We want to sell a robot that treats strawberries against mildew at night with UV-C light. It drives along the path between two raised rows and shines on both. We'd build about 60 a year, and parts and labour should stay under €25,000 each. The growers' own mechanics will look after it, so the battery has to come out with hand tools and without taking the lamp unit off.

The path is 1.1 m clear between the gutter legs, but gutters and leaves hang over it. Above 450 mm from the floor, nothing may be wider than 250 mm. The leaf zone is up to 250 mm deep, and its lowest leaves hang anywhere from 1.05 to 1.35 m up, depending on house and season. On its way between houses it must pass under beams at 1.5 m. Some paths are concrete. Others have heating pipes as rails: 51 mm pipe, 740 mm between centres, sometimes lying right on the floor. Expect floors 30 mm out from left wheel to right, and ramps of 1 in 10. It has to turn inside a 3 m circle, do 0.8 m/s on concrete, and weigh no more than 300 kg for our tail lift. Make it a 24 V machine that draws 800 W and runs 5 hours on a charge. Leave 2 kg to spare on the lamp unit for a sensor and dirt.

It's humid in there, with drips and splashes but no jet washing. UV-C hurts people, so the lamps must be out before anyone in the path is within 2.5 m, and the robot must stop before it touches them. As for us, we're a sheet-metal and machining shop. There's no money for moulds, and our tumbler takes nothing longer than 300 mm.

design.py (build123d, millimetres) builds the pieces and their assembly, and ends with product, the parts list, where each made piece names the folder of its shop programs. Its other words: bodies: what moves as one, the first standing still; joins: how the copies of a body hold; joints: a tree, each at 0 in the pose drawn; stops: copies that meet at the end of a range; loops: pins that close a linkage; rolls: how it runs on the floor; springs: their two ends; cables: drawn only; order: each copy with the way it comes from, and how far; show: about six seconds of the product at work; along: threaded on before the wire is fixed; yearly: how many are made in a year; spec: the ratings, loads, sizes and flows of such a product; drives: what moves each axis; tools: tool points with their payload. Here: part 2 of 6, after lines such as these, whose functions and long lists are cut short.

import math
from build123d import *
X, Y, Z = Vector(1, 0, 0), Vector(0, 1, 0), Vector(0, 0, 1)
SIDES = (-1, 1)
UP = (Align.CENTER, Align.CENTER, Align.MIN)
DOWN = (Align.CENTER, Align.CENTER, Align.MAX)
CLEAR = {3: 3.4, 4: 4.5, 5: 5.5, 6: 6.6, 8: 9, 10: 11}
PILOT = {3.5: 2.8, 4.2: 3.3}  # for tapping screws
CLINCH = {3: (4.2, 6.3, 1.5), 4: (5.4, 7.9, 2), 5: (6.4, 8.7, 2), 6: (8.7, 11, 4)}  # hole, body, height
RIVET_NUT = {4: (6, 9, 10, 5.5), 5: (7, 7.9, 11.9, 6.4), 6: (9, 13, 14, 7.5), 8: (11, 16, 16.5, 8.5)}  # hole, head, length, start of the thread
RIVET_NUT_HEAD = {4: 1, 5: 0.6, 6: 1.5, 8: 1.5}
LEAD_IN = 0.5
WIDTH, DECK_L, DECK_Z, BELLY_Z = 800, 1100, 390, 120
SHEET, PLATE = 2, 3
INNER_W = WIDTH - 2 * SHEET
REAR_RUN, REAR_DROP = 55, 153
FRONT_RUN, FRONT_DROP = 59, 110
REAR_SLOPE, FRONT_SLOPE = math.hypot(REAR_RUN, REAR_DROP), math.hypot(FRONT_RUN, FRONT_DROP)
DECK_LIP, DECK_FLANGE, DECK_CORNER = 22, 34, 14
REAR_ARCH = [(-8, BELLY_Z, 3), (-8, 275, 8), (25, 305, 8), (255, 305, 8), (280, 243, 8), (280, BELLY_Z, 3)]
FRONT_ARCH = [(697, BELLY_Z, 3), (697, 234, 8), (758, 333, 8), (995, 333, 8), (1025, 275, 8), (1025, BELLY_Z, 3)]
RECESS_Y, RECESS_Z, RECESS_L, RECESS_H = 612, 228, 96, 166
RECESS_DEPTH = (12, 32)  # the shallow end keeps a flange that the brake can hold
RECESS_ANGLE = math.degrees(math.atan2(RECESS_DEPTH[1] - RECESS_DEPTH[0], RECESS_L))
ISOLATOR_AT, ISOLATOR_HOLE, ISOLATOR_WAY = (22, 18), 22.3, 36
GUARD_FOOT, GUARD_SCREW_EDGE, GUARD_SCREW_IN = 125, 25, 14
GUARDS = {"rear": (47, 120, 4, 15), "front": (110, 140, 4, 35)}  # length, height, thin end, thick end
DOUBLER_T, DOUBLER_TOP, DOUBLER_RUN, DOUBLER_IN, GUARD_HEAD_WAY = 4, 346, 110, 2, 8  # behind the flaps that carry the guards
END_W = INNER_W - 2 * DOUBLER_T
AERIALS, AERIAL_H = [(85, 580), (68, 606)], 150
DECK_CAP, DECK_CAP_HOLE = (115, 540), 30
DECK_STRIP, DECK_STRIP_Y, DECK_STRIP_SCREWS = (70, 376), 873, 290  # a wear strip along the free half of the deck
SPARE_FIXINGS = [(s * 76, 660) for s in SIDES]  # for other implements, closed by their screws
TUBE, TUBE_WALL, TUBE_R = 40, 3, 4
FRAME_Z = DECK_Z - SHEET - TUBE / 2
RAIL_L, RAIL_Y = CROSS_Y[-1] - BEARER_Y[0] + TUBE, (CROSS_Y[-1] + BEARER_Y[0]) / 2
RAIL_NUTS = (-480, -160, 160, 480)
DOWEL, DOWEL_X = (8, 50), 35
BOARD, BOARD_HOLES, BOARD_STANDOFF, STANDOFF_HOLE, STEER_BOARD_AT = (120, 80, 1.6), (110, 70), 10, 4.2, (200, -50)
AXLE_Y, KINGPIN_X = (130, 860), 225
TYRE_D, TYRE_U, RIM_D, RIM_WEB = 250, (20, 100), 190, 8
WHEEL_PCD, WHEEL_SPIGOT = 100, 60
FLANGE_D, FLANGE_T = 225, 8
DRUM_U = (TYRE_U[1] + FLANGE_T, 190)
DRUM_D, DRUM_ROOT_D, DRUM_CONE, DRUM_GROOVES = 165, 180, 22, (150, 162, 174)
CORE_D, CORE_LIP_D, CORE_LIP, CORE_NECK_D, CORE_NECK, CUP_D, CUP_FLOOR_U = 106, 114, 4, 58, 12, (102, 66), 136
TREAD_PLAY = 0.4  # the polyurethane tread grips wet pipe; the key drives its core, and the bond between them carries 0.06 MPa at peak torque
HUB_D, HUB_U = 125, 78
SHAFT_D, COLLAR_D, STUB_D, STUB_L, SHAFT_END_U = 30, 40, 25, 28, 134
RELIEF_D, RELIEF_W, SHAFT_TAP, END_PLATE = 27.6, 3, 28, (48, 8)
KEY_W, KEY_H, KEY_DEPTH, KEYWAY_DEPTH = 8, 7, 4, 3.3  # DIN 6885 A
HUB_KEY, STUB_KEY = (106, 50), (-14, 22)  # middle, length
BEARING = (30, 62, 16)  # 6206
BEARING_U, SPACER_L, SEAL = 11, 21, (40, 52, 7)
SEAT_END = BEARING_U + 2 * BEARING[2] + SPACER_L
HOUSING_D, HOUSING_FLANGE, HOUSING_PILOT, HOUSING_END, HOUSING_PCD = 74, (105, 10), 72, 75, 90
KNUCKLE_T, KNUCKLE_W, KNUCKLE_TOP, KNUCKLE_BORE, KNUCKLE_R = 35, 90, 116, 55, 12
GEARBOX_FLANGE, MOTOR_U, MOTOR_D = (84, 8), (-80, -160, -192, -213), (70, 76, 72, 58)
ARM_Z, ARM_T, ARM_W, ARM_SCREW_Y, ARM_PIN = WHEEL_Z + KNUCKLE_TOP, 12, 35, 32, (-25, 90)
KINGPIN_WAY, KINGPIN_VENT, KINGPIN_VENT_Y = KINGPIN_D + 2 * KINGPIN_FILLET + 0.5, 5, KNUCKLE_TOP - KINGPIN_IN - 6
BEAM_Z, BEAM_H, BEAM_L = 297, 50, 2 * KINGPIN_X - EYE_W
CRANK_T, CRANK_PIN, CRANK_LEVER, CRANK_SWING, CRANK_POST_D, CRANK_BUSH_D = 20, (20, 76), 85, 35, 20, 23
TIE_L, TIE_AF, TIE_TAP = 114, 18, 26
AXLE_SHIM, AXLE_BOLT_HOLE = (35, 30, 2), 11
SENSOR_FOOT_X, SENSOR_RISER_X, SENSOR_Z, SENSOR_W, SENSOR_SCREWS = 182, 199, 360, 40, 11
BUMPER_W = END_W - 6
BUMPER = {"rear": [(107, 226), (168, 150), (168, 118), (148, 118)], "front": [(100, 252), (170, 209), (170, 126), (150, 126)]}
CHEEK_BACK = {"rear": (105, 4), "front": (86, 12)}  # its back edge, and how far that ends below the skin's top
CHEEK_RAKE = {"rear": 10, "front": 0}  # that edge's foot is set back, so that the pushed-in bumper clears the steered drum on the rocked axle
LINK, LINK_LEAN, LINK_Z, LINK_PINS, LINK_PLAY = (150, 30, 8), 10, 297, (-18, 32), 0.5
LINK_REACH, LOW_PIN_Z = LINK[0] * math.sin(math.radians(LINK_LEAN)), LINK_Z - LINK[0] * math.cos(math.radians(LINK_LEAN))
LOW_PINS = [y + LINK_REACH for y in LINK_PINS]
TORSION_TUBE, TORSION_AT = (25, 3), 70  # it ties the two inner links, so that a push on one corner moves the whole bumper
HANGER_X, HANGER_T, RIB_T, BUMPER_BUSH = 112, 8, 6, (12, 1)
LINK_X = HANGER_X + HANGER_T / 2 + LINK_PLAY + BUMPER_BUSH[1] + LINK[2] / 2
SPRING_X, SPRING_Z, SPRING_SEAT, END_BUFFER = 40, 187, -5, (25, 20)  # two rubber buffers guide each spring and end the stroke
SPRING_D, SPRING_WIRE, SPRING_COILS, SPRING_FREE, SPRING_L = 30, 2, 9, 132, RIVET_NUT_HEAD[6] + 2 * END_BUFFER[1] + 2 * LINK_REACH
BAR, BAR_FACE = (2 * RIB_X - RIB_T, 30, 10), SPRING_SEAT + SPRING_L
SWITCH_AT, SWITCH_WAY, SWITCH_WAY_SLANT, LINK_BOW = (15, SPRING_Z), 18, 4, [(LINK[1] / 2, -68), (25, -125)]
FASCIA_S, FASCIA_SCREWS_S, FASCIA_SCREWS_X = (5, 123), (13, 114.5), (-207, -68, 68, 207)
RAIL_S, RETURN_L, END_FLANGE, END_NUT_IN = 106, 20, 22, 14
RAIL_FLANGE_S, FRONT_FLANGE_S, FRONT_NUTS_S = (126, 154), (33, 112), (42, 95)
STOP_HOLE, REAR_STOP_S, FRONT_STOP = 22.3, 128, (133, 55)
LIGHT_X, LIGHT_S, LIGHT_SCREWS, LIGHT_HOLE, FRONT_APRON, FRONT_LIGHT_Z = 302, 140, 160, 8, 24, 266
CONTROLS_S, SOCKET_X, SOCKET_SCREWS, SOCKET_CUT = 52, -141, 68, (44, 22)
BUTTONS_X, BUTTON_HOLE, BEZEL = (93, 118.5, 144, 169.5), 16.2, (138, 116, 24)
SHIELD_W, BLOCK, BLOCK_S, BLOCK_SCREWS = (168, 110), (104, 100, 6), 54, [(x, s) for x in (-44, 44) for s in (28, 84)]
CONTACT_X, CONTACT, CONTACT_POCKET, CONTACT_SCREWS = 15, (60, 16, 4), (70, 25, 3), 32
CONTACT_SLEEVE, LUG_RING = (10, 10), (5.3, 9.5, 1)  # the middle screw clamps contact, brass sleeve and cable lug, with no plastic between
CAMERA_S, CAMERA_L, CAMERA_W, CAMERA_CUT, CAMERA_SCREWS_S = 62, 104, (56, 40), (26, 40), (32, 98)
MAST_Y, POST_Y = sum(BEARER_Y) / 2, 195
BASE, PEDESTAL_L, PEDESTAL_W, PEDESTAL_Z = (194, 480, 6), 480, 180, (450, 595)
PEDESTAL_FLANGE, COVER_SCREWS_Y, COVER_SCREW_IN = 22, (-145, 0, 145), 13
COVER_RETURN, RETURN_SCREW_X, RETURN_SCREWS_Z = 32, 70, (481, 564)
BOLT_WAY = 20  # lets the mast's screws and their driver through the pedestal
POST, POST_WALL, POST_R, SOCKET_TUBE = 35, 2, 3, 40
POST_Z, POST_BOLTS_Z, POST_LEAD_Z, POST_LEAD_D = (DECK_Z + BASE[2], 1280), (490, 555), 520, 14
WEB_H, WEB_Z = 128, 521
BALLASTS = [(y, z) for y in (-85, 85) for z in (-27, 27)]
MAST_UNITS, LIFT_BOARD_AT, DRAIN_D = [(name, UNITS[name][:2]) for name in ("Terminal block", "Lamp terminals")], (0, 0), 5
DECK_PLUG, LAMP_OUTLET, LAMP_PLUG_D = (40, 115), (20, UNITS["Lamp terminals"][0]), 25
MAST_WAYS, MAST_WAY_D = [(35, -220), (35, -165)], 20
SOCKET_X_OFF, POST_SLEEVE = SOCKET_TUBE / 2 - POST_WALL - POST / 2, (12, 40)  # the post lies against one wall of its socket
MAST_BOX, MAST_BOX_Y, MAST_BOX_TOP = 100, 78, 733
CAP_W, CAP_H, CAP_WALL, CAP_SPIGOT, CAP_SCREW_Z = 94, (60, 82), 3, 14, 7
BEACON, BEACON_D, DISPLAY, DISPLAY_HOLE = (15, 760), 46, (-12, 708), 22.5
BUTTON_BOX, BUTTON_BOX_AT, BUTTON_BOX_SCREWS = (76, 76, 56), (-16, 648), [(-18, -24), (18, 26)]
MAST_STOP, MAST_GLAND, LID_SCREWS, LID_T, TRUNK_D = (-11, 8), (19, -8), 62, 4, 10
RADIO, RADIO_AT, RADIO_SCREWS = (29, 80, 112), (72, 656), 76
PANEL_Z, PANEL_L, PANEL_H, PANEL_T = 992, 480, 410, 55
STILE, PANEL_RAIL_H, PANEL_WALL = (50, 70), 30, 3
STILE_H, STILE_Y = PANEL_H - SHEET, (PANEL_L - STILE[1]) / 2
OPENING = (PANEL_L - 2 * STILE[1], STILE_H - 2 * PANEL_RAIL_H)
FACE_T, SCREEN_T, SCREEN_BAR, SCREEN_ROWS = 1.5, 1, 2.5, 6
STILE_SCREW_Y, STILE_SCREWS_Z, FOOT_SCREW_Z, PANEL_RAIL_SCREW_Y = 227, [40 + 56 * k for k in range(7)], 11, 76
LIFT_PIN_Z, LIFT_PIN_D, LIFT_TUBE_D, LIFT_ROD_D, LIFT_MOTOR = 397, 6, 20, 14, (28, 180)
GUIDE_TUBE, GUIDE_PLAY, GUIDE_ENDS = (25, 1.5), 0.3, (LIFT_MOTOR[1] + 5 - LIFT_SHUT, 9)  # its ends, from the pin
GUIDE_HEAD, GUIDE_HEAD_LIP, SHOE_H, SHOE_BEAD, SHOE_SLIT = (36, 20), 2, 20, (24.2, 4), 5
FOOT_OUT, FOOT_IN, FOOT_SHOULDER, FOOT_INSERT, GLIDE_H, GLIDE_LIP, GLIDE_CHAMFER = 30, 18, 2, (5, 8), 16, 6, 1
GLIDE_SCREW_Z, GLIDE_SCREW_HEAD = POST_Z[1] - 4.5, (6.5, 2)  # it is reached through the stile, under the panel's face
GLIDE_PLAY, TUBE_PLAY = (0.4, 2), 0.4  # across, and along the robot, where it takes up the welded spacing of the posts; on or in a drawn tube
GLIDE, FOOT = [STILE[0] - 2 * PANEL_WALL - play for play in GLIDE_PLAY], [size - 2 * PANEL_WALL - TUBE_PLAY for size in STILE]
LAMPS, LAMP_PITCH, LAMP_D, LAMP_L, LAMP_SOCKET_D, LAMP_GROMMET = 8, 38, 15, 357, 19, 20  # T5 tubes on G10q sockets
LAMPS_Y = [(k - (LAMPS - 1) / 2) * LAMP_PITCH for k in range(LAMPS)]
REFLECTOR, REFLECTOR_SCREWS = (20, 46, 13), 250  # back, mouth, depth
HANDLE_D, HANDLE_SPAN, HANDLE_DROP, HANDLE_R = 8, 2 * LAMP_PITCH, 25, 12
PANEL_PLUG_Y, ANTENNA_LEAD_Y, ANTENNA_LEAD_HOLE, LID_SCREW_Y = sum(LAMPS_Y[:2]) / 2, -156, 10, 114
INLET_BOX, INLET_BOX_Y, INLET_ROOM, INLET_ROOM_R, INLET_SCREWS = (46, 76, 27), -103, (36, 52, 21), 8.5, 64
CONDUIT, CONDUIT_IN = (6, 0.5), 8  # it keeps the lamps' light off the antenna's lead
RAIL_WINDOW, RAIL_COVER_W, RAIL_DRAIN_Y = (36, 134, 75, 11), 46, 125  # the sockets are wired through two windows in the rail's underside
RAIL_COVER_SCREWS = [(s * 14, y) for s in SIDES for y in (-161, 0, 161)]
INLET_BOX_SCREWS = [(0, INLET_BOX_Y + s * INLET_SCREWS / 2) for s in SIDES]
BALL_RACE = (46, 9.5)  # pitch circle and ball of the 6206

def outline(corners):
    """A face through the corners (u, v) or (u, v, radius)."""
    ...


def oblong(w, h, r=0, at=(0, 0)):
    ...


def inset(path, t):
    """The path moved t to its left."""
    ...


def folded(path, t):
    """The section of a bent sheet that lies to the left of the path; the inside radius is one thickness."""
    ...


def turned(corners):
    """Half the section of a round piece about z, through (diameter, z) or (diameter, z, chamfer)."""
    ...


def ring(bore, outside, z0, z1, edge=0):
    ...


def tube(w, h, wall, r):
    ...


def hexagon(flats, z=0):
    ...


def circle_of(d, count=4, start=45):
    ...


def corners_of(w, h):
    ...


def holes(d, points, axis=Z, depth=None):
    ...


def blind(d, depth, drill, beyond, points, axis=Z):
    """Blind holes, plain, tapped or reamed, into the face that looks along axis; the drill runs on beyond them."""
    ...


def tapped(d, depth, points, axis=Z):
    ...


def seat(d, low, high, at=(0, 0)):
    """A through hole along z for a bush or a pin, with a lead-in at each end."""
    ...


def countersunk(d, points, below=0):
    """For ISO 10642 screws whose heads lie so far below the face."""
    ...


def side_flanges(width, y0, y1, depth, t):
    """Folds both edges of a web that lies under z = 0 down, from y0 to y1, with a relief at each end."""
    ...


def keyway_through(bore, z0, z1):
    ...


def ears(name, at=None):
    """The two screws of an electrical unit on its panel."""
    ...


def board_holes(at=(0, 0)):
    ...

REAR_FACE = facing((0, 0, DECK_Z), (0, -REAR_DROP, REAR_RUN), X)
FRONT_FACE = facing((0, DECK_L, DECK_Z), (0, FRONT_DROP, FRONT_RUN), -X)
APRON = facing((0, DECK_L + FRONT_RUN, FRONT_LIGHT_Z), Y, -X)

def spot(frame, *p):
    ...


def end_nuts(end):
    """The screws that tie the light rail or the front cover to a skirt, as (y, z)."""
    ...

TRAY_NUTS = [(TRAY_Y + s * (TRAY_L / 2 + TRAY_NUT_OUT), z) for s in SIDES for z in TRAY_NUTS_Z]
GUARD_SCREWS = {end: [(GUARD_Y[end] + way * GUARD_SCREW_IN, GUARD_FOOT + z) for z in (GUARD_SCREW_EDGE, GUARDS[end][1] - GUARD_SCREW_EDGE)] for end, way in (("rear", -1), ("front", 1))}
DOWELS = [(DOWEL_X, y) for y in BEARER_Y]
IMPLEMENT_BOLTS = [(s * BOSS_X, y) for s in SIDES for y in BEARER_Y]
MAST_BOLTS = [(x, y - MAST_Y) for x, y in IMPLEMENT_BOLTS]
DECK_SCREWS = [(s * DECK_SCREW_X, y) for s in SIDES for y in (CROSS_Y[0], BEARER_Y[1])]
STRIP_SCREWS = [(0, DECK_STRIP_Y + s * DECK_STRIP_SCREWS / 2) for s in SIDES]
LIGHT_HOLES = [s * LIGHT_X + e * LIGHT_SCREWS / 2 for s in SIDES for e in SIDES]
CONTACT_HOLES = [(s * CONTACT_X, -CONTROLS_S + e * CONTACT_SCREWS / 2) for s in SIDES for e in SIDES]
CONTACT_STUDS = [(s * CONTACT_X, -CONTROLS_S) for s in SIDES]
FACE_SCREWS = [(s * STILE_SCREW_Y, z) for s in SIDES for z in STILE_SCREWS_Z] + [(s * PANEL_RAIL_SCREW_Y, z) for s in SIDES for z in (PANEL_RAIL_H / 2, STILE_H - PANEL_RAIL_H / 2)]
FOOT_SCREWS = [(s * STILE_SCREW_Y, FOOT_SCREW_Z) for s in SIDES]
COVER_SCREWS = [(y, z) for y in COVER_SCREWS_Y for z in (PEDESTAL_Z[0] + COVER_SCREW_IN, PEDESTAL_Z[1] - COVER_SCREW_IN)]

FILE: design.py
def make_steering_arm():
    half, end, (x, y) = ARM_W / 2, ARM_SCREW_Y + 12, ARM_PIN
    with BuildPart() as arm:
        extrude(outline([(-half, -end, 8), (half, -end, 8), (half, end, 30), (x + 10, y + 16, 12), (x - 21, y + 16, 12), (-half, end - 16, 30)]), ARM_T / 2, both=True)
        holes(KINGPIN_WAY, [(0, 0)])
        holes(CLEAR[8], [(0, s * ARM_SCREW_Y) for s in SIDES])
        holes(12, [ARM_PIN])
    return arm.part


def make_crank():
    x, y = CRANK_PIN
    with BuildPart() as crank:
        extrude(outline([(-20, -22, 18), (20, -22, 18), (x + 18, y + 8, 14), (14, CRANK_LEVER + 16, 10), (-14, CRANK_LEVER + 16, 10), (-x - 18, y + 8, 14)]), CRANK_T)
        seat(CRANK_BUSH_D, 0, CRANK_T)
        holes(12, [(s * x, y) for s in SIDES])
        holes(8, [(0, CRANK_LEVER)])
    return crank.part


def make_tie_rod():
    with BuildPart() as rod:
        extrude(hexagon(TIE_AF), TIE_L / 2, both=True)
        for s in SIDES:
            tapped(12, TIE_TAP, [(0, 0, s * TIE_L / 2)], s * Z)
    return rod.part


def make_sensor_bracket():
    """The origin lies on the kingpin, level with the beam's top."""
    foot, riser, top = KINGPIN_X - SENSOR_FOOT_X, KINGPIN_X - SENSOR_RISER_X, SENSOR_Z - BEAM_Z - BEAM_H / 2 - SHEET
    with BuildPart() as bracket:
        extrude(Plane.XZ * folded([(-16, top), (riser - SHEET, top), (riser - SHEET, 0), (foot + 9, 0)], SHEET), SENSOR_W / 2, both=True)
        holes(CLEAR[3], [(foot, s * SENSOR_SCREWS) for s in SIDES])
        holes(12, [(0, 0)])
        holes(CLINCH[3][0], [(0, s * (SENSOR_W / 2 - 5)) for s in SIDES])
    return bracket.part


# ---------------------------------------------------------------- hubs and wheels, about the axle


def make_hub_housing():
    face, (flange_d, flange_t), seal_end = KNUCKLE_T / 2, HOUSING_FLANGE, SEAT_END + SEAL[2] + 1
    outside = [(HOUSING_PILOT - 0.05, BEARING_U + 0.2, LEAD_IN), (HOUSING_PILOT - 0.05, face), (flange_d, face, LEAD_IN), (flange_d, face + flange_t, LEAD_IN), (HOUSING_D, face + flange_t), (HOUSING_D, HOUSING_END, 1)]
    inside = [(COLLAR_D + 2, HOUSING_END), (COLLAR_D + 2, seal_end), (SEAL[1], seal_end), (SEAL[1], SEAT_END, LEAD_IN), (BEARING[1] - 0.02, SEAT_END), (BEARING[1] - 0.02, BEARING_U + 0.2, LEAD_IN)]  # seat 62 N7
    with BuildPart() as housing:
        revolve(turned(outside + inside))
        holes(CLEAR[8], circle_of(HOUSING_PCD))
    return housing.part


def make_outer_spacer():
    with BuildPart() as spacer:
        revolve(ring(55, BEARING[1] - 0.2, 0, SPACER_L, LEAD_IN))
    return spacer.part


def make_inner_spacer():
    with BuildPart() as spacer:
        revolve(ring(SHAFT_D + 0.2, 38, 0, SPACER_L, LEAD_IN))
    return spacer.part


def keyseat(d, middle, length):
    with BuildSketch(Plane.YZ.offset(d / 2 - KEY_DEPTH), mode=Mode.PRIVATE) as seat:
        with Locations((0, middle)):
            SlotOverall(length, KEY_W, rotation=90)
    extrude(seat.sketch, KEY_H, mode=Mode.SUBTRACT)


def hub_shaft(inner_end):
    """From the M30 x 1.5 thread outward: bearing seat k6, seal land, and the seat of hub and drum."""
    seat = BEARING_U + 0.5
    revolve(turned([*inner_end, (SHAFT_D, 0, 1.2), (SHAFT_D, seat - RELIEF_W), (RELIEF_D, seat - RELIEF_W), (RELIEF_D, seat), (SHAFT_D + 0.01, seat), (SHAFT_D + 0.01, SEAT_END),
                    (COLLAR_D, SEAT_END, 1), (COLLAR_D, HUB_U, LEAD_IN), (SHAFT_D - 0.03, HUB_U), (SHAFT_D - 0.03, SHAFT_END_U, 1), (0, SHAFT_END_U)]))
    tapped(12, SHAFT_TAP, [(0, 0, SHAFT_END_U)])
    keyseat(SHAFT_D, *HUB_KEY)


def make_drive_shaft():
    with BuildPart() as shaft:
        hub_shaft([(0, -STUB_L), (STUB_D - 0.03, -STUB_L, 1), (STUB_D - 0.03, 0)])
        keyseat(STUB_D, *STUB_KEY)
    return shaft.part


def make_idler_shaft():
    with BuildPart() as shaft:
        hub_shaft([(0, 0)])
    return shaft.part


def make_knuckle_cap():
    with BuildPart() as cap:
        extrude(oblong(GEARBOX_FLANGE[0], GEARBOX_FLANGE[0], KNUCKLE_R), PLATE)
        holes(CLEAR[8], circle_of(HOUSING_PCD))
    return cap.part


def make_wheel_hub():
    face = TYRE_U[1] - RIM_WEB
    with BuildPart() as hub:
        revolve(turned([(SHAFT_D, HUB_U, LEAD_IN), (HUB_D, HUB_U, LEAD_IN), (HUB_D, face, LEAD_IN), (WHEEL_SPIGOT - 0.1, face), (WHEEL_SPIGOT - 0.1, DRUM_U[0], 1), (SHAFT_D, DRUM_U[0], LEAD_IN)]))
        holes(10, circle_of(WHEEL_PCD))
        keyway_through(SHAFT_D, HUB_U, DRUM_U[0])
    return hub.part


def make_rail_flange():
    with BuildPart() as flange:
        Cylinder(FLANGE_D / 2, FLANGE_T, align=UP)
        holes(WHEEL_SPIGOT + 0.3, [(0, 0)])
        holes(CLEAR[10], circle_of(WHEEL_PCD))
    return flange.part


def make_end_plate():
    with BuildPart() as plate:
        revolve(ring(13, END_PLATE[0], 0, END_PLATE[1]))
    return plate.part


def make_drum_core():
    back, face = DRUM_U
    with BuildPart() as core:
        revolve(turned([(SHAFT_D, back, LEAD_IN), (CORE_NECK_D, back, LEAD_IN), (CORE_NECK_D, back + CORE_NECK), (CORE_D - 0.3, back + CORE_NECK, 1), (CORE_D - 0.3, face - CORE_LIP), (CORE_LIP_D, face - CORE_LIP),
                        (CORE_LIP_D, face, LEAD_IN), (CUP_D[0], face), (CUP_D[1], CUP_FLOOR_U), (SHAFT_D, CUP_FLOOR_U, LEAD_IN)]))
        keyway_through(SHAFT_D, back, CUP_FLOOR_U)
    return core.part


def make_drum_tread():
    (back, face), room, seat = DRUM_U, WHEEL_PCD + 20, DRUM_U[1] - CORE_LIP - TREAD_PLAY
    with BuildPart() as tread:
        revolve(turned([(room, back), (DRUM_ROOT_D, back), (DRUM_ROOT_D, back + 3), (DRUM_D, back + DRUM_CONE), (DRUM_D, face, 3), (CORE_LIP_D + TREAD_PLAY, face), (CORE_LIP_D + TREAD_PLAY, seat),
                        (CORE_D, seat, LEAD_IN), (CORE_D, back + CORE_NECK), (room, back + CORE_NECK)]))
        for u in DRUM_GROOVES:
            revolve(ring(DRUM_D - 3, DRUM_D + 2, u, u + 2), mode=Mode.SUBTRACT)
    return tread.part


# ---------------------------------------------------------------- bumpers


def bumper_skin(end):
    with BuildPart() as skin:
        extrude(Plane.YZ * folded(BUMPER[end][::-1], SHEET), BUMPER_W / 2, both=True)
    return skin.part


def bumper_cheek(end):
    heel, low, nose, top = inset(BUMPER[end][::-1], SHEET)
    edge, drop = CHEEK_BACK[end]
    back = [(edge, top[1] - drop), (edge + CHEEK_RAKE[end], heel[1], 3)]
    with BuildPart() as cheek:
        extrude(outline([(*low, SHEET), (*nose, SHEET), top, *back]), SHEET / 2, both=True)
    return cheek.part


def bumper_rib(end):
    """It reaches in from the skin, past the bar's end, to the lower pins of two links."""
    heel, low, nose, top = inset(BUMPER[end][::-1], SHEET)
    start, half = Vector(top) + (Vector(nose) - Vector(top)).normalized() * 15, LINK[1] / 2
    tail = [(LOW_PINS[1] + 10, LOW_PIN_Z + half, 10), (LOW_PINS[0] - half, LOW_PIN_Z + half, half - 1), (LOW_PINS[0] - half, LOW_PIN_Z - half, half - 1)]
    with BuildPart() as rib:
        extrude(outline([(low[0], LOW_PIN_Z - half), (*nose, SHEET), (start.X, start.Y), (BAR_FACE - 6, SPRING_Z + BAR[1] / 2 + 6, 6), *tail]), RIB_T / 2, both=True)
        for y in LOW_PINS:
            seat(BUMPER_BUSH[0], -RIB_T / 2, RIB_T / 2, (y, LOW_PIN_Z))
    return rib.part


def make_rear_bumper():
    return bumper_skin("rear")


def make_front_bumper():
    return bumper_skin("front")


def make_rear_cheek():
    return bumper_cheek("rear")


def make_front_cheek():
    return bumper_cheek("front")


def make_rear_rib():
    return bumper_rib("rear")


def make_front_rib():
    return bumper_rib("front")


def make_bumper_bar():
    with BuildPart() as bar:
        extrude(oblong(BAR[0], BAR[1]), BAR[2])
        holes(6, [(s * SPRING_X, 0) for s in SIDES])
    return bar.part


def link_bar():
    length, w, t = LINK
    with BuildSketch() as bar:
        with Locations((0, -length / 2)):
            SlotCenterToCenter(length, w, rotation=90)
    extrude(bar.sketch, t / 2, both=True)


def link_eyes():
    length, w, t = LINK
    seat(BUMPER_BUSH[0], -t / 2, t / 2)
    holes(8, [(0, -length)])


def make_bumper_link():
    """The inner link, which the switch sees."""
    with BuildPart() as link:
        link_bar()
        link_eyes()
    return link.part


def make_outer_link():
    """x runs outward. Its notch stands round the switch when the bumper is right in."""
    (length, w, t), (start, crown) = LINK, LINK_BOW
    switch = Vector(SWITCH_AT[0] - LINK_PINS[1], SWITCH_AT[1] - LINK_Z).rotate(Axis.Z, LINK_LEAN)
    with BuildPart() as link:
        link_bar()
        extrude(outline([(0, start[1]), start, (*crown, 15), (w / 2, -length), (0, -length)]), t / 2, both=True)
        with BuildSketch():
            with Locations(Pos(switch.X, switch.Y) * Rot(0, 0, -SWITCH_WAY_SLANT) * Pos(-w / 2, 0)):
                SlotCenterToCenter(w, SWITCH_WAY)
        extrude(amount=t, both=True, mode=Mode.SUBTRACT)
        link_eyes()
    return link.part


def make_torsion_tube():
    (d, wall), half = TORSION_TUBE, LINK_X - LINK[2] / 2
    with BuildPart() as torsion:
        revolve(ring(d - 2 * wall, d, -half, half))
    return torsion.part


def make_bumper_spring():
    # its nine coils are drawn as the tube that they fill
    with BuildPart() as spring:
        revolve(ring(SPRING_D - 2 * SPRING_WIRE, SPRING_D, 0, SPRING_L))
    return spring.part


# ---------------------------------------------------------------- covers


def make_deck():
    """The origin lies on its rear edge. The front lip stands back by the thickness of the cover that lies on it."""
    front = DECK_L - SHEET * FRONT_SLOPE / FRONT_DROP
    path = [(front + DECK_LIP * FRONT_RUN / FRONT_SLOPE, -DECK_LIP * FRONT_DROP / FRONT_SLOPE), (front, 0), (0, 0), (-DECK_LIP * REAR_RUN / REAR_SLOPE, -DECK_LIP * REAR_DROP / REAR_SLOPE)]
    lip = Pos(0, 0, -DECK_Z) * REAR_FACE
    with BuildPart() as deck:
        extrude(Plane.YZ * folded(path, SHEET), INNER_W / 2, both=True)
        side_flanges(INNER_W, DECK_CORNER, DECK_L - DECK_CORNER, DECK_FLANGE, SHEET)
        with BuildSketch(Plane.YZ):  # notches for the skirts' screws
            with Locations(*[(RAIL_Y + y, -DECK_FLANGE) for y in RAIL_NUTS]):
                SlotCenterToCenter(2 * (DECK_FLANGE + FRAME_Z - DECK_Z), CLEAR[6], rotation=90)
        extrude(amount=WIDTH, both=True, mode=Mode.SUBTRACT)
        holes(CLEAR[5], [spot(lip, x, -FASCIA_SCREWS_S[0]) for x in FASCIA_SCREWS_X], Plane(lip).z_dir, 2 * SHEET)
        holes(CLEAR[10], IMPLEMENT_BOLTS)
        holes(CLEAR[3], DECK_SCREWS)
        holes(CLEAR[6], AERIALS)
        holes(STOP_HOLE, [DECK_PLUG])
        holes(DECK_CAP_HOLE, [DECK_CAP])
        holes(DOWEL[0] + 1, DOWELS)
        holes(CLINCH[5][0], STRIP_SCREWS + SPARE_FIXINGS)
    return deck.part


def make_deck_strip():
    with BuildPart() as strip:
        extrude(oblong(*DECK_STRIP, 4), SHEET)
        holes(CLEAR[5], [(x, y - DECK_STRIP_Y) for x, y in STRIP_SCREWS])
    return strip.part


def skirt():
    """x runs along the robot and y up."""
    nose = DECK_L + FRONT_RUN
    extrude(outline([(0, DECK_Z, 4), (-REAR_RUN, DECK_Z - REAR_DROP, 4), (-REAR_RUN, BELLY_Z, 3), *REAR_ARCH, *FRONT_ARCH, (nose, BELLY_Z, 3), (nose, DECK_Z - FRONT_DROP, 4), (DECK_L, DECK_Z, 4)]), SHEET / 2, both=True)
    holes(CLEAR[6], [(RAIL_Y + y, FRAME_Z) for y in RAIL_NUTS] + TRAY_NUTS)
    holes(CLEAR[5], end_nuts("rear") + end_nuts("front"))
    holes(CLEAR[4], GUARD_SCREWS["rear"] + GUARD_SCREWS["front"])


def make_left_skirt():
    with BuildPart() as left:
        skirt()
    return left.part


def make_right_skirt():
    with BuildPart() as right:
        skirt()
        extrude(oblong(RECESS_L - 2, RECESS_H - 2 * SHEET, 2, (RECESS_Y + 1, RECESS_Z)), SHEET, both=True, mode=Mode.SUBTRACT)
    return right.part


def doubler(end, corners):
    """It lies inside the skirt, flush with its end; the heads of the guard's screws sink into it."""
    with BuildPart() as plate:
        extrude(outline(corners), DOUBLER_T / 2, both=True)
        holes(CLEAR[5], end_nuts(end))
        holes(GUARD_HEAD_WAY, GUARD_SCREWS[end])
    return plate.part

def make_rear_doubler():
    top, low, edge, (y, z, r) = spot(REAR_FACE, 0, -DECK_LIP - 2), BELLY_Z + DOUBLER_IN, REAR_ARCH[0][0] - DOUBLER_IN, REAR_ARCH[2]
    arch = [(edge, low, 3), (edge, REAR_ARCH[1][1] + 1, 10), (y - 1, z + DOUBLER_IN, 10), (DOUBLER_RUN, z + DOUBLER_IN, 3)]
    step = DECK_CORNER - 4
    return doubler("rear", [(top.Y, top.Z), (-REAR_RUN, DECK_Z - REAR_DROP, 4), (-REAR_RUN, low, 3), *arch, (DOUBLER_RUN, DOUBLER_TOP, 3), (step, DOUBLER_TOP, 3), (step, top.Z, 3)])


def make_front_doubler():
    top, low, edge, (y, z, r) = spot(FRONT_FACE, 0, -DECK_LIP - 4), BELLY_Z + DOUBLER_IN, FRONT_ARCH[-1][0] + DOUBLER_IN, FRONT_ARCH[-3]
    arch = [(edge, low, 3), (edge, FRONT_ARCH[-2][1], 10), (y + DOUBLER_IN, z, 10), (y + DOUBLER_IN, DOUBLER_TOP, 3)]
    nose = DECK_L + FRONT_RUN
    return doubler("front", [(top.Y, top.Z), (nose, DECK_Z - FRONT_DROP, 4), (nose, low, 3), *arch, (DECK_L, DOUBLER_TOP, 3), (DECK_L, top.Z, 3)])


def make_switch_recess():
    """A wedge-shaped pocket; z stands on its floor, and the skirt cuts its three walls off at a slant."""
    slant = math.radians(RECESS_ANGLE)
    half, middle = RECESS_L / 2, sum(RECESS_DEPTH) / 2 / math.cos(slant)
    with BuildPart() as recess:
        extrude(Plane.YZ.offset(-half) * folded([(-RECESS_H / 2, 2 * middle), (-RECESS_H / 2, -SHEET), (RECESS_H / 2, -SHEET), (RECESS_H / 2, 2 * middle)], SHEET), RECESS_L - 2 * SHEET)
        end = [(-half, -SHEET), (half + SHEET, -SHEET), (half + SHEET, middle + half * math.tan(slant))]
        extrude(Plane.XZ * folded(end, SHEET), RECESS_H / 2 - 2 * SHEET - 0.5, both=True)
        extrude(Plane.XZ * outline([(-RECESS_L, middle - RECESS_L * math.tan(slant)), (half - SHEET, middle + (half - SHEET) * math.tan(slant)), (half - SHEET, 3 * middle), (-RECESS_L, 3 * middle)]), RECESS_H, both=True, mode=Mode.SUBTRACT)
        holes(ISOLATOR_WAY, [ISOLATOR_AT])
    return recess.part


def guard(length, height, thin, thick):
    """A wedge that turns pipes and stems off the drum; x runs from its thick end."""
    with BuildPart() as wedge:
        extrude(Plane.XZ * outline([(0, 0), (length, 0), (length, thin), (0, thick)]), height / 2, both=True)
        blind(PILOT[3.5], 8, PILOT[3.5], 0.5, [(GUARD_SCREW_IN, s * (height / 2 - GUARD_SCREW_EDGE), 0) for s in SIDES], -Z)
    return wedge.part


def make_rear_guard():
    return guard(*GUARDS["rear"])


def make_front_guard():
    return guard(*GUARDS["front"])


def make_control_fascia():
    top, low = FASCIA_S
    with BuildPart() as fascia:
        extrude(oblong(END_W - 1, low - top, 2, (0, -(top + low) / 2)), -SHEET)
        extrude(oblong(40, 2 * (low - RAIL_S - 3), 3, (0, -low)), -SHEET, mode=Mode.SUBTRACT)  # room for the stop button's nut
        extrude(oblong(2 * CONTACT_X + 22, CONTACT_SCREWS + 22, 5, (0, -CONTROLS_S)), -SHEET, mode=Mode.SUBTRACT)  # keeps the contacts' studs off the metal
        extrude(oblong(*SOCKET_CUT, 4, (SOCKET_X, -CONTROLS_S)), -SHEET, mode=Mode.SUBTRACT)
        holes(CLINCH[5][0], [(x, -s) for x in FASCIA_SCREWS_X for s in FASCIA_SCREWS_S])
        holes(BUTTON_HOLE, [(x, -CONTROLS_S) for x in BUTTONS_X])
        holes(CLINCH[4][0], [(x, -s) for x, s in BLOCK_SCREWS] + [(SOCKET_X + s * SOCKET_SCREWS / 2, -CONTROLS_S) for s in SIDES])
    return fascia.part


def make_light_rail():
    with BuildPart() as rail:
        extrude(Plane.YZ * folded([(-RAIL_S, 0), (-REAR_SLOPE, 0), (-REAR_SLOPE, -RETURN_L)], SHEET), END_W / 2, both=True)
        side_flanges(END_W, -RAIL_FLANGE_S[1], -RAIL_FLANGE_S[0], END_FLANGE, SHEET)
        holes(CLINCH[5][0], [(0, -sum(RAIL_FLANGE_S) / 2, -END_NUT_IN)], X)
        holes(CLEAR[5], [(x, -FASCIA_SCREWS_S[1]) for x in FASCIA_SCREWS_X])
        holes(STOP_HOLE, [(0, -REAR_STOP_S)])
        holes(LIGHT_HOLE, [(s * LIGHT_X, -LIGHT_S) for s in SIDES])
        holes(CLINCH[4][0], [(x, -LIGHT_S) for x in LIGHT_HOLES])
    return rail.part


def make_front_cover():
    apron = FRONT_FACE.inverse() * APRON
    hem = spot(apron, 0, DECK_Z - FRONT_DROP - FRONT_APRON - FRONT_LIGHT_Z)
    with BuildPart() as cover:
        extrude(Plane.YZ * folded([(-1, 0), (-FRONT_SLOPE, 0), (hem.Y, hem.Z)], SHEET), END_W / 2, both=True)
        side_flanges(END_W, -FRONT_FLANGE_S[1], -FRONT_FLANGE_S[0], END_FLANGE, SHEET)
        holes(CLINCH[5][0], [(0, -s, -END_NUT_IN) for s in FRONT_NUTS_S], X)
        holes(STOP_HOLE, [(FRONT_STOP[0], -FRONT_STOP[1])])
        extrude(oblong(*CAMERA_CUT, 3, (0, -CAMERA_S)), -SHEET, mode=Mode.SUBTRACT)
        holes(CLINCH[4][0], [(0, -s) for s in CAMERA_SCREWS_S])
        holes(LIGHT_HOLE, [spot(apron, s * LIGHT_X, 0) for s in SIDES], Plane(apron).z_dir, 2 * SHEET)
        holes(CLINCH[4][0], [spot(apron, x, 0) for x in LIGHT_HOLES], Plane(apron).z_dir, 2 * SHEET)
    return cover.part


def make_contact_shield():
    top, low = -DECK_LIP - 0.3, -RAIL_S + 0.3
    with BuildPart() as shield:
        extrude(outline([(-SHIELD_W[0] / 2, top, 1), (-SHIELD_W[1] / 2, low, 1), (SHIELD_W[1] / 2, low, 1), (SHIELD_W[0] / 2, top, 1)]), -SHEET)
        holes(CLEAR[4], [(x, -s) for x, s in BLOCK_SCREWS] + CONTACT_HOLES)
        holes(CONTACT_SLEEVE[0] + 0.5, CONTACT_STUDS)
    return shield.part


def make_contact_block():
    with BuildPart() as block:
        extrude(oblong(BLOCK[0], BLOCK[1], 6, (0, -BLOCK_S)), BLOCK[2])
        with BuildSketch(Plane.XY.offset(BLOCK[2])):
            with Locations(*[(s * CONTACT_X, -CONTROLS_S) for s in SIDES]):
                SlotOverall(*CONTACT_POCKET[:2], rotation=90)
        extrude(amount=-CONTACT_POCKET[2], mode=Mode.SUBTRACT)
        holes(CLEAR[4], [(x, -s) for x, s in BLOCK_SCREWS] + CONTACT_HOLES)
        holes(CONTACT_SLEEVE[0] + 0.5, CONTACT_STUDS)
    return block.part


def make_charge_contact():
    with BuildPart() as contact:
        with BuildSketch():
            SlotOverall(*CONTACT[:2], rotation=90)
        extrude(amount=CONTACT[2])
        countersunk(4, [(0, s * CONTACT_SCREWS / 2, CONTACT[2]) for s in SIDES])
        countersunk(5, [(0, 0, CONTACT[2])])
    return contact.part


def make_button_bezel():
    with BuildPart() as bezel:
        with BuildSketch():
            SlotOverall(BEZEL[1], BEZEL[2])
        extrude(amount=1)
        holes(BUTTON_HOLE, [(x - BEZEL[0], 0) for x in BUTTONS_X])
    return bezel.part


# ---------------------------------------------------------------- pedestal and mast


def make_base_plate():
    """A hole places it on the rear dowel, and a slot turns it on the front one."""
    rear, front = [(x, y - MAST_Y) for x, y in DOWELS]
    with BuildPart() as plate:
        with BuildSketch():
            RectangleRounded(BASE[0], BASE[1], 6)
            with Locations(front):
                SlotCenterToCenter(2, DOWEL[0] + 0.3, rotation=90, mode=Mode.SUBTRACT)
        extrude(amount=BASE[2])
        holes(DOWEL[0] + 0.3, [rear])
        holes(CLEAR[10], MAST_BOLTS)
        holes(36, [(DECK_PLUG[0], DECK_PLUG[1] - MAST_Y)])
    return plate.part


def post_holes(size):
    """Bolts on the left; their sleeves and the actuator's leads on the right."""
    holes(8.2, [(-size / 2, 0, z - POST_Z[0]) for z in POST_BOLTS_Z], X, 2 * POST_WALL)
    holes(POST_SLEEVE[0] + 0.2, [(size / 2, 0, z - POST_Z[0]) for z in POST_BOLTS_Z], X, 2 * POST_WALL)
    holes(POST_LEAD_D, [(size / 2, 0, POST_LEAD_Z - POST_Z[0])], X, 2 * POST_WALL)


def make_post_socket():
    with BuildPart() as socket:
        extrude(tube(SOCKET_TUBE, SOCKET_TUBE, POST_WALL, POST_R), PEDESTAL_Z[1] - SHEET - POST_Z[0])
        post_holes(SOCKET_TUBE)
        holes(DRAIN_D, [(SOCKET_TUBE / 2, 0, 2 * DRAIN_D)], X, 2 * POST_WALL)
    return socket.part


def make_post():
    with BuildPart() as post:
        extrude(tube(POST, POST, POST_WALL, POST_R), POST_Z[1] - POST_Z[0])
        post_holes(POST)
        holes(3, [(POST / 2, 0, GLIDE_SCREW_Z - POST_Z[0])], X, 2 * POST_WALL)
    return post.part


def make_pedestal_floor():
    """Built with its flanges down, and fitted the other way up."""
    half = PEDESTAL_W / 2 - SHEET
    with BuildPart() as floor:
        extrude(Plane.XZ * folded([(half, -PEDESTAL_FLANGE), (half, 0), (-half, 0), (-half, -PEDESTAL_FLANGE)], SHEET), PEDESTAL_L / 2 - SHEET, both=True)
        extrude([oblong(SOCKET_TUBE + 0.4, SOCKET_TUBE + 0.4, POST_R, (-SOCKET_X_OFF, s * POST_Y)) for s in SIDES], -SHEET, mode=Mode.SUBTRACT)
        holes(CLINCH[5][0], [(0, y, -COVER_SCREW_IN) for y in COVER_SCREWS_Y], X)
        holes(DRAIN_D, corners_of(PEDESTAL_W / 2, 2 * POST_Y))
        holes(BOLT_WAY, MAST_BOLTS)
    return floor.part


def make_pedestal_shell():
    half, drop = PEDESTAL_L / 2, PEDESTAL_Z[0] - PEDESTAL_Z[1]
    with BuildPart() as shell:
        extrude(Plane.YZ * folded([(half, drop), (half, 0), (-half, 0), (-half, drop)], SHEET), PEDESTAL_W / 2 - SHEET, both=True)
        side_flanges(PEDESTAL_W - 2 * SHEET, -half + 10, half - 10, PEDESTAL_FLANGE, SHEET)
        extrude([oblong(POST + 1, POST + 1, POST_R, (0, s * POST_Y)) for s in SIDES], -SHEET, mode=Mode.SUBTRACT)
        extrude([oblong(2 * SHEET, 5 * SHEET, at=(s * (PEDESTAL_W / 2 - SHEET), -s * half)) for s in SIDES], drop, mode=Mode.SUBTRACT)  # room for the covers' bends
        holes(CLINCH[5][0], [(0, y, -COVER_SCREW_IN) for y in COVER_SCREWS_Y], X)
        holes(MAST_WAY_D, MAST_WAYS, Z, 2 * SHEET)
        holes(LAMP_PLUG_D + 0.3, [LAMP_OUTLET], Z, 2 * SHEET)
        holes(BOLT_WAY, MAST_BOLTS, Z, 2 * SHEET)
        holes(CLINCH[5][0], [(s * RETURN_SCREW_X, -s * half, z - PEDESTAL_Z[1]) for s in SIDES for z in RETURN_SCREWS_Z], Y, 2 * SHEET)
    return shell.part


def make_ballast_plate():
    """x runs along the robot, y up, and z to the right."""
    with BuildPart() as plate:
        extrude(oblong(2 * POST_Y - SOCKET_TUBE, WEB_H), PLATE / 2, both=True)
        holes(CLINCH[4][0], [p for at in BALLASTS for p in ears("Ballast", at)] + [p for name, at in MAST_UNITS for p in ears(name, at)])
        holes(STANDOFF_HOLE, board_holes(LIFT_BOARD_AT))
        extrude([oblong(70, 24, 10, (at[0], -WEB_H / 2)) for name, at in MAST_UNITS], PLATE, both=True, mode=Mode.SUBTRACT)  # cables cross here
    return plate.part


def make_pedestal_cover():
    """One end is folded round the pedestal's corner."""
    middle, half = sum(PEDESTAL_Z) / 2, PEDESTAL_L / 2
    with BuildPart() as cover:
        extrude(Plane.XZ * folded([(half, SHEET), (-half - SHEET, SHEET), (-half - SHEET, SHEET - COVER_RETURN)], SHEET), (PEDESTAL_Z[1] - PEDESTAL_Z[0]) / 2, both=True)
        holes(CLEAR[5], [(y, z - middle) for y, z in COVER_SCREWS])
        holes(CLEAR[5], [(-half, z - middle, RETURN_SCREW_X + SHEET - PEDESTAL_W / 2) for z in RETURN_SCREWS_Z], X)
    return cover.part


def make_mast_box():
    """The origin lies on the pedestal's top."""
    half, floor, (x, z) = MAST_BOX / 2, PEDESTAL_Z[1], BUTTON_BOX_AT
    with BuildPart() as box:
        extrude(tube(MAST_BOX, MAST_BOX, SHEET, TUBE_R), MAST_BOX_TOP - floor)
        holes(RIVET_NUT[4][0], [(x + u, -half, z + v - floor) for u, v in BUTTON_BOX_SCREWS], Y, 2 * SHEET)
        holes(16, [(x + MAST_GLAND[0], -half, z + MAST_GLAND[1] - floor)], Y, 2 * SHEET)
        holes(DISPLAY_HOLE, [(DISPLAY[0], -half, DISPLAY[1] - floor)], Y, 2 * SHEET)
        holes(RIVET_NUT[4][0], [(half, RADIO_AT[0] - MAST_BOX_Y, RADIO_AT[1] + s * RADIO_SCREWS / 2 - floor) for s in SIDES], X, 2 * SHEET)
        holes(12, [(half, RADIO_AT[0] - MAST_BOX_Y, RADIO_AT[1] - floor)], X, 2 * SHEET)
        holes(3.9, [(0, 0, MAST_BOX_TOP - CAP_SCREW_Z - floor)], X)
    return box.part


def make_mast_cap():
    """The origin lies on the mast box's rim."""
    half, spigot, room = CAP_W / 2, MAST_BOX - 2 * SHEET - 0.6, CAP_W - 2 * CAP_WALL
    roof = lambda drop: Plane.YZ * outline([(-half, CAP_H[0] - drop), (half, CAP_H[1] - drop), (half, 2 * CAP_H[1]), (-half, 2 * CAP_H[1])])
    with BuildPart() as hollow:
        extrude(Plane.XY.offset(-CAP_SPIGOT) * oblong(room, room, 2), CAP_H[1] + CAP_SPIGOT)
        extrude(roof(CAP_WALL), half, both=True, mode=Mode.SUBTRACT)
    with BuildPart() as cap:
        extrude(oblong(CAP_W, CAP_W, TUBE_R), CAP_H[1])
        extrude(roof(0), MAST_BOX, both=True, mode=Mode.SUBTRACT)
        extrude(oblong(MAST_BOX, MAST_BOX, TUBE_R), CAP_WALL)
        extrude(oblong(spigot, spigot - 16, 2, (0, 8)), -CAP_SPIGOT)
        add(hollow.part, mode=Mode.SUBTRACT)
        with Locations(*[(s * (spigot / 2 - 5), 0, 0) for s in SIDES]):
            Box(10, 14, CAP_SPIGOT, align=DOWN)  # screw bosses
        extrude(oblong(POST + 1, POST + 1, POST_R, (0, MAST_Y - POST_Y - MAST_BOX_Y)), 2 * CAP_H[1], mode=Mode.SUBTRACT)
        holes(PILOT[3.5], [(0, 0, -CAP_SCREW_Z)], X)
        holes(DISPLAY_HOLE, [(BEACON[0], -half, BEACON[1] - MAST_BOX_TOP)], Y, 2 * CAP_WALL)
    return cap.part


def make_post_glide():
    """It caps the post and runs inside the panel's stile, and its lip is the guide tube's upper bush; the origin lies on the post's top."""
    with BuildPart() as glide:
        extrude(Plane.XY.offset(GLIDE_LIP) * oblong(*GLIDE, POST_R), -GLIDE_H)
        extrude(oblong(POST + TUBE_PLAY, POST + TUBE_PLAY, POST_R), -GLIDE_H, mode=Mode.SUBTRACT)
        holes(GUIDE_TUBE[0] + GUIDE_PLAY, [(0, 0, 0)])
        ends = glide.edges().group_by(Axis.Z)
        chamfer(ends[0] + ends[-1], GLIDE_CHAMFER)
        screw = [(GLIDE[0] / 2, 0, GLIDE_SCREW_Z - POST_Z[1])]
        holes(CLEAR[3], screw, X, GLIDE[0] / 4)
        holes(GLIDE_SCREW_HEAD[0], screw, X, GLIDE_SCREW_HEAD[1])
    return glide.part


def make_guide_tube():
    """The origin lies on the lift pin; the groove takes the shoe's bead."""
    (d, wall), (low, top), (root, w) = GUIDE_TUBE, GUIDE_ENDS, SHOE_BEAD
    with BuildPart() as guide:
        revolve(turned([(d - 2 * wall, low), (d, low, 0.8), (d, top, 0.8), (d - 2 * wall, top)]))
        revolve(ring(root, d + 1, low + (SHOE_H - w) / 2, low + (SHOE_H + w) / 2), mode=Mode.SUBTRACT)
        holes(LIFT_PIN_D + 0.1, [(0, 0, 0)], X)
    return guide.part


def make_guide_shoe():
    """It is slit, and springs over the guide tube's end; the post then keeps it shut."""
    side, (root, w) = POST - 2 * POST_WALL - TUBE_PLAY, SHOE_BEAD
    with BuildPart() as shoe:
        extrude(oblong(side, side, POST_R), SHOE_H / 2, both=True)
        holes(root + 0.1, [(0, 0, 0)])
        for s in SIDES:
            holes(GUIDE_TUBE[0] + 0.1, [(0, 0, s * SHOE_H / 2)], s * Z, (SHOE_H - w) / 2 + 0.1)
        ends = shoe.edges().group_by(Axis.Z)
        chamfer(ends[0] + ends[-1], LEAD_IN)
        extrude(oblong(SHOE_SLIT, side, at=(0, side / 2)), SHOE_H, both=True, mode=Mode.SUBTRACT)
    return shoe.part


def make_guide_head():
    """It caps the guide tube and holds it in the middle of the stile; the origin lies on the lift pin."""
    (length, high), top = GUIDE_HEAD, GUIDE_ENDS[1] + GUIDE_HEAD_LIP
    with BuildPart() as head:
        extrude(Plane.XY.offset(top) * oblong(GLIDE[0], length, POST_R), -high)
        holes(GUIDE_TUBE[0] + 0.1, [(0, 0, top - high)], -Z, high - GUIDE_HEAD_LIP)
        chamfer(head.edges().group_by(Axis.Z)[0], GLIDE_CHAMFER)
        holes(LIFT_PIN_D + 0.1, [(0, 0, 0)], X)
    return head.part


def make_panel_foot():
    """It plugs the stile up to its shoulder and runs on the post; the origin lies on the post's axis, level with the stile's end."""
    (w, length), middle = FOOT, (0, STILE_Y - POST_Y)
    with BuildPart() as foot:
        extrude(oblong(w, length, POST_R, middle), FOOT_IN)
        extrude(oblong(w + 2 * FOOT_SHOULDER, length + 2 * FOOT_SHOULDER, TUBE_R, middle), -FOOT_OUT)
        extrude(oblong(POST + GLIDE_PLAY[0], POST + GLIDE_PLAY[1], POST_R), FOOT_IN + FOOT_OUT, both=True, mode=Mode.SUBTRACT)
        ends = foot.edges().group_by(Axis.Z)
        chamfer(ends[0] + ends[-1], GLIDE_CHAMFER)
        for s in SIDES:
            blind(*FOOT_INSERT, FOOT_INSERT[0], 2, [(s * w / 2, STILE_SCREW_Y - POST_Y, FOOT_SCREW_Z)], s * X)
    return foot.part


# ---------------------------------------------------------------- lamp panel


def make_stile():
    """y runs away from the lamps."""
    screws = STILE_SCREW_Y - STILE_Y
    with BuildPart() as stile:
        extrude(tube(*STILE, PANEL_WALL, TUBE_R), STILE_H)
        holes(RIVET_NUT[4][0], [(0, screws, z) for z in STILE_SCREWS_Z], X)
        holes(CLEAR[4], [(0, screws, FOOT_SCREW_Z)], X)
        holes(LIFT_PIN_D + 0.1, [(0, POST_Y - STILE_Y, LIFT_PIN_Z)], X)
        holes(GLIDE_SCREW_HEAD[0] + 0.5, [(0, POST_Y - STILE_Y, GLIDE_SCREW_Z - PANEL_Z)], X)
        holes(3, [(0, -STILE[1] / 2, (STILE_H + s * REFLECTOR_SCREWS) / 2) for s in SIDES], Y, 2 * PANEL_WALL)
    return stile.part


def panel_rail(lamp_hole):
    """The lamps stand on the wall that looks up."""
    extrude(Plane.XZ * tube(STILE[0], PANEL_RAIL_H, PANEL_WALL, TUBE_R), OPENING[0] / 2, both=True)
    holes(RIVET_NUT[4][0], [(0, s * PANEL_RAIL_SCREW_Y, 0) for s in SIDES], X)
    holes(lamp_hole, [(0, y, PANEL_RAIL_H / 2) for y in LAMPS_Y], Z, 2 * PANEL_WALL)
    holes(ANTENNA_LEAD_HOLE, [(0, ANTENNA_LEAD_Y, PANEL_RAIL_H / 2)], Z, 2 * PANEL_WALL)


def make_socket_rail():
    (w, length, y, r), under = RAIL_WINDOW, -PANEL_RAIL_H / 2
    with BuildPart() as rail:
        panel_rail(LAMP_SOCKET_D)
        extrude([Plane.XY.offset(under) * oblong(w, length, r, (0, s * y)) for s in SIDES], 2 * PANEL_WALL, mode=Mode.SUBTRACT)
        holes(14, [(0, ANTENNA_LEAD_Y, under)], Z, 2 * PANEL_WALL)  # room for the coupler's nut
        holes(PILOT[4.2], [(*p, under) for p in RAIL_COVER_SCREWS], Z, 2 * PANEL_WALL)
    return rail.part


def make_rail_cover():
    """It closes the socket rail's underside, carries the handle, the inlet box and the antenna's coupler, and drains at its small hole."""
    with BuildPart() as cover:
        extrude(oblong(RAIL_COVER_W, OPENING[0] - 2, 3), -PLATE)
        holes(CLEAR[4], RAIL_COVER_SCREWS + INLET_BOX_SCREWS + [(0, s * HANDLE_SPAN / 2) for s in SIDES])
        extrude(oblong(INLET_ROOM[0] - 2, INLET_ROOM[1], 8, (0, INLET_BOX_Y)), -PLATE, mode=Mode.SUBTRACT)
        holes(CLEAR[6], [(0, ANTENNA_LEAD_Y)])
        holes(DRAIN_D, [(0, RAIL_DRAIN_Y)])
    return cover.part


def make_inlet_box():
    """The origin lies in the middle of its open top. The inlet screws into its floor, beside a drain."""
    (w, length, high), inlet = INLET_BOX, PANEL_PLUG_Y - INLET_BOX_Y
    with BuildPart() as box:
        extrude(oblong(w, length, TUBE_R), -high)
        extrude(oblong(*INLET_ROOM[:2], INLET_ROOM_R), -INLET_ROOM[2], mode=Mode.SUBTRACT)
        holes(LAMP_PLUG_D, [(0, inlet)])
        holes(DRAIN_D, [(0, INLET_ROOM[1] / 2 - 2 * DRAIN_D)])
        tapped(4, 11, [(x, y - INLET_BOX_Y, 0) for x, y in INLET_BOX_SCREWS])
    return box.part


def make_lead_conduit():
    d, wall = CONDUIT
    with BuildPart() as conduit:
        revolve(ring(d - 2 * wall, d, -CONDUIT_IN, OPENING[1] + CONDUIT_IN))
    return conduit.part


def make_top_rail():
    """Built like the socket rail, and fitted the other way up."""
    with BuildPart() as rail:
        panel_rail(LAMP_GROMMET)
        holes(PILOT[4.2], [(0, s * LID_SCREW_Y, -PANEL_RAIL_H / 2) for s in SIDES], Z, 2 * PANEL_WALL)
        holes(22, [(0, 0, -PANEL_RAIL_H / 2)], Z, 2 * PANEL_WALL)  # room for the antenna's nut
    return rail.part


def make_panel_lid():
    with BuildPart() as lid:
        extrude(oblong(PANEL_T, PANEL_L, 3), SHEET)
        holes(CLEAR[4], [(0, s * LID_SCREW_Y) for s in SIDES])
        holes(12.3, [(0, 0)])
    return lid.part


def make_panel_face():
    with BuildPart() as face:
        extrude(oblong(PANEL_L, STILE_H, 2, (0, STILE_H / 2)), FACE_T)
        extrude(oblong(*OPENING, 3, (0, STILE_H / 2)), FACE_T, mode=Mode.SUBTRACT)
        holes(CLEAR[4], FACE_SCREWS + FOOT_SCREWS)
    return face.part


def make_lamp_screen():
    """Its upright bars stand between the lamps."""
    row = (OPENING[1] + SCREEN_BAR) / SCREEN_ROWS
    with BuildPart() as screen:
        with BuildSketch():
            with Locations((0, STILE_H / 2)):
                RectangleRounded(PANEL_L - 8, STILE_H, 2)
                with GridLocations(LAMP_PITCH, row, LAMPS, SCREEN_ROWS):
                    Rectangle(LAMP_PITCH - SCREEN_BAR, row - SCREEN_BAR, mode=Mode.SUBTRACT)
                rest = (OPENING[0] - LAMPS * LAMP_PITCH) / 2
                with GridLocations(OPENING[0] - rest + SCREEN_BAR, row, 2, SCREEN_ROWS):
                    Rectangle(rest, row - SCREEN_BAR, mode=Mode.SUBTRACT)
        extrude(amount=SCREEN_T)
        holes(RIVET_NUT[4][1] + 0.5, FACE_SCREWS)
        holes(CLEAR[4], FOOT_SCREWS)
    return screen.part


def make_edge_reflector():
    back, mouth, depth = REFLECTOR
    with BuildPart() as reflector:
        extrude(Plane.XZ * folded([(-mouth / 2, depth), (-back / 2, 0), (back / 2, 0), (mouth / 2, depth)], SCREEN_T), OPENING[1] / 2 - 1, both=True)
        holes(CLEAR[3], [(0, s * REFLECTOR_SCREWS / 2) for s in SIDES])
    return reflector.part


def make_panel_handle():
    half = HANDLE_SPAN / 2
    with BuildPart() as handle:
        with BuildLine(Plane.YZ):
            FilletPolyline((-half, 0), (-half, -HANDLE_DROP), (half, -HANDLE_DROP), (half, 0), radius=HANDLE_R)
        with BuildSketch():
            with Locations((0, -half)):
                Circle(HANDLE_D / 2)
        sweep()
        tapped(4, 11, [(0, s * half, 0) for s in SIDES])
    return handle.part


# ---------------------------------------------------------------- standard fasteners


def shank(d, length):
    revolve(turned([(0, 0), (d, 0), (d, -length, min(0.12 * d, 0.6)), (0, -length)]))


def make_cap_screw(d, length):
    head, key = {4: (7, 3), 5: (8.5, 4), 6: (10, 5), 8: (13, 6), 10: (16, 8)}[d]
    with BuildPart() as screw:
        shank(d, length)
        revolve(turned([(0, 0), (head, 0), (head, d, 0.1 * d), (0, d)]))
        extrude(hexagon(key, d), -0.55 * d, mode=Mode.SUBTRACT)
    return screw.part


def make_button_screw(d, length):
    head, key, high = *{3: (5.7, 2), 4: (7.6, 2.5), 5: (9.5, 3), 6: (10.5, 4), 8: (14, 5)}[d], 0.55 * d
    with BuildPart() as screw:
        shank(d, length)
        revolve(turned([(0, 0), (head, 0), (head, 0.15 * high), (0.9 * head, 0.4 * high), (0.7 * head, 0.75 * high), (1.2 * key, high), (0, high)]))
        extrude(hexagon(key, high), -0.6 * high, mode=Mode.SUBTRACT)
    return screw.part


def make_sunk_screw(d, length):
    with BuildPart() as screw:
        shank(d, length)
        revolve(turned([(0, 0), (2.24 * d, 0), (d, -0.62 * d), (0, -0.62 * d)]))
        extrude(hexagon({4: 2.5, 5: 3}[d]), -0.4 * d, mode=Mode.SUBTRACT)
    return screw.part


def make_tapping_screw(d, length):
    with BuildPart() as screw:
        revolve(turned([(0, 0.83 * d), (1.25 * d, 0.83 * d), (1.9 * d, 0.45 * d), (1.9 * d, 0), (d, 0), (d, 0.8 * d - length), (0.2 * d, -length), (0, -length)]))
        for turn in (0, 90):
            extrude(Rot(0, 0, turn) * Plane.XY.offset(0.83 * d).location * oblong(d, 0.2 * d), -0.4 * d, mode=Mode.SUBTRACT)
    return screw.part


FLATS = {4: 7, 5: 8, 6: 10, 8: 13, 10: 16, 12: 18, 16: 24}


def make_hex_bolt(d, length):
    with BuildPart() as bolt:
        shank(d, length)
        extrude(hexagon(FLATS[d]), {6: 4, 8: 5.3, 10: 6.4, 12: 7.5}[d])
    return bolt.part


def make_nut(d, high, flats=None):
    with BuildPart() as nut:
        extrude(hexagon(flats or FLATS[d]), high)
        holes(d, [(0, 0)])
    return nut.part


def make_lock_nut(d):
    high, collar = {8: (6.8, 9.2), 12: (10.8, 14.4), 16: (14.8, 19.6)}[d]
    with BuildPart() as nut:
        extrude(hexagon(FLATS[d]), high)
        revolve(turned([(0, high), (0.94 * FLATS[d], high), (0.8 * FLATS[d], collar), (0, collar)]))
        holes(d, [(0, 0)])
    return nut.part


def make_ring(bore, outside, length):
    """A washer, a sleeve or a wrapped bush."""
    with BuildPart() as plain:
        revolve(ring(bore, outside, 0, length))
    return plain.part


def make_clinch_nut(d):
    hole, body, high = CLINCH[d]
    with BuildPart() as nut:
        revolve(turned([(d, -0.9), (hole, -0.9), (hole, 0), (body, 0), (body, high), (d, high)]))
    return nut.part


def make_insert():
    with BuildPart() as insert:
        revolve(ring(4, FOOT_INSERT[0], -FOOT_INSERT[1], 0))
    return insert.part


def make_rivet_nut(d):
    # as sold: the collar that its neck folds into is left out
    (hole, head, length, thread), neck = RIVET_NUT[d], d + 0.6
    with BuildPart() as nut:
        revolve(turned([(d, -length), (hole, -length, 0.4), (hole, 0), (head, 0), (head, RIVET_NUT_HEAD[d]), (neck, RIVET_NUT_HEAD[d]), (neck, -thread), (d, -thread)]))
    return nut.part


def make_shoulder_screw(length):
    """ISO 7379, shoulder 10, M8."""
    with BuildPart() as screw:
        revolve(turned([(0, -13), (8, -13, 0.6), (8, -2.8), (6.25, -2.8), (6.25, 0), (9.98, 0), (9.98, length), (16, length), (16, length + 7, 0.7), (0, length + 7)]))
        extrude(hexagon(5, length + 7), -4.2, mode=Mode.SUBTRACT)
    return screw.part


def make_key(length):
    with BuildPart() as key:
        with BuildSketch():
            SlotOverall(length, KEY_W)
        extrude(amount=KEY_H)
    return key.part


def make_pin(d, length, edge):
    with BuildPart() as pin:
        revolve(ring(0, d, 0, length, edge))
    return pin.part


def make_axle_shim():
    """The leaves of a pack are drawn as one"""
    length, w, t = AXLE_SHIM
    with BuildPart() as shim:
        with BuildSketch():
            RectangleRounded(w, length, 3)
            with Locations((0, -length / 2)):
                SlotCenterToCenter(length, CLEAR[8], rotation=90, mode=Mode.SUBTRACT)
        extrude(amount=t)
    return shim.part


# ---------------------------------------------------------------- bought mechanical units


def make_flanged_bush(bore, outside, length, flange, t, bend=0):
    """A wrapped bush's flange is bent out of its wall, which leaves room for a fillet on the shaft."""
    with BuildPart() as bush:
        revolve(turned([(bore, t - length), (outside, t - length, 0.4), (outside, 0), (flange, 0), (flange, t), (bore, t, bend) if bend else (bore, t)]))
    return bush.part


def make_bearing_inner_ring():
    with BuildPart() as inner:
        revolve(ring(BEARING[0], COLLAR_D, 0, BEARING[2], 0.6))
        with Locations((0, 0, BEARING[2] / 2)):
            Torus(BALL_RACE[0] / 2, BALL_RACE[1] / 2 + 0.02, mode=Mode.SUBTRACT)
    return inner.part
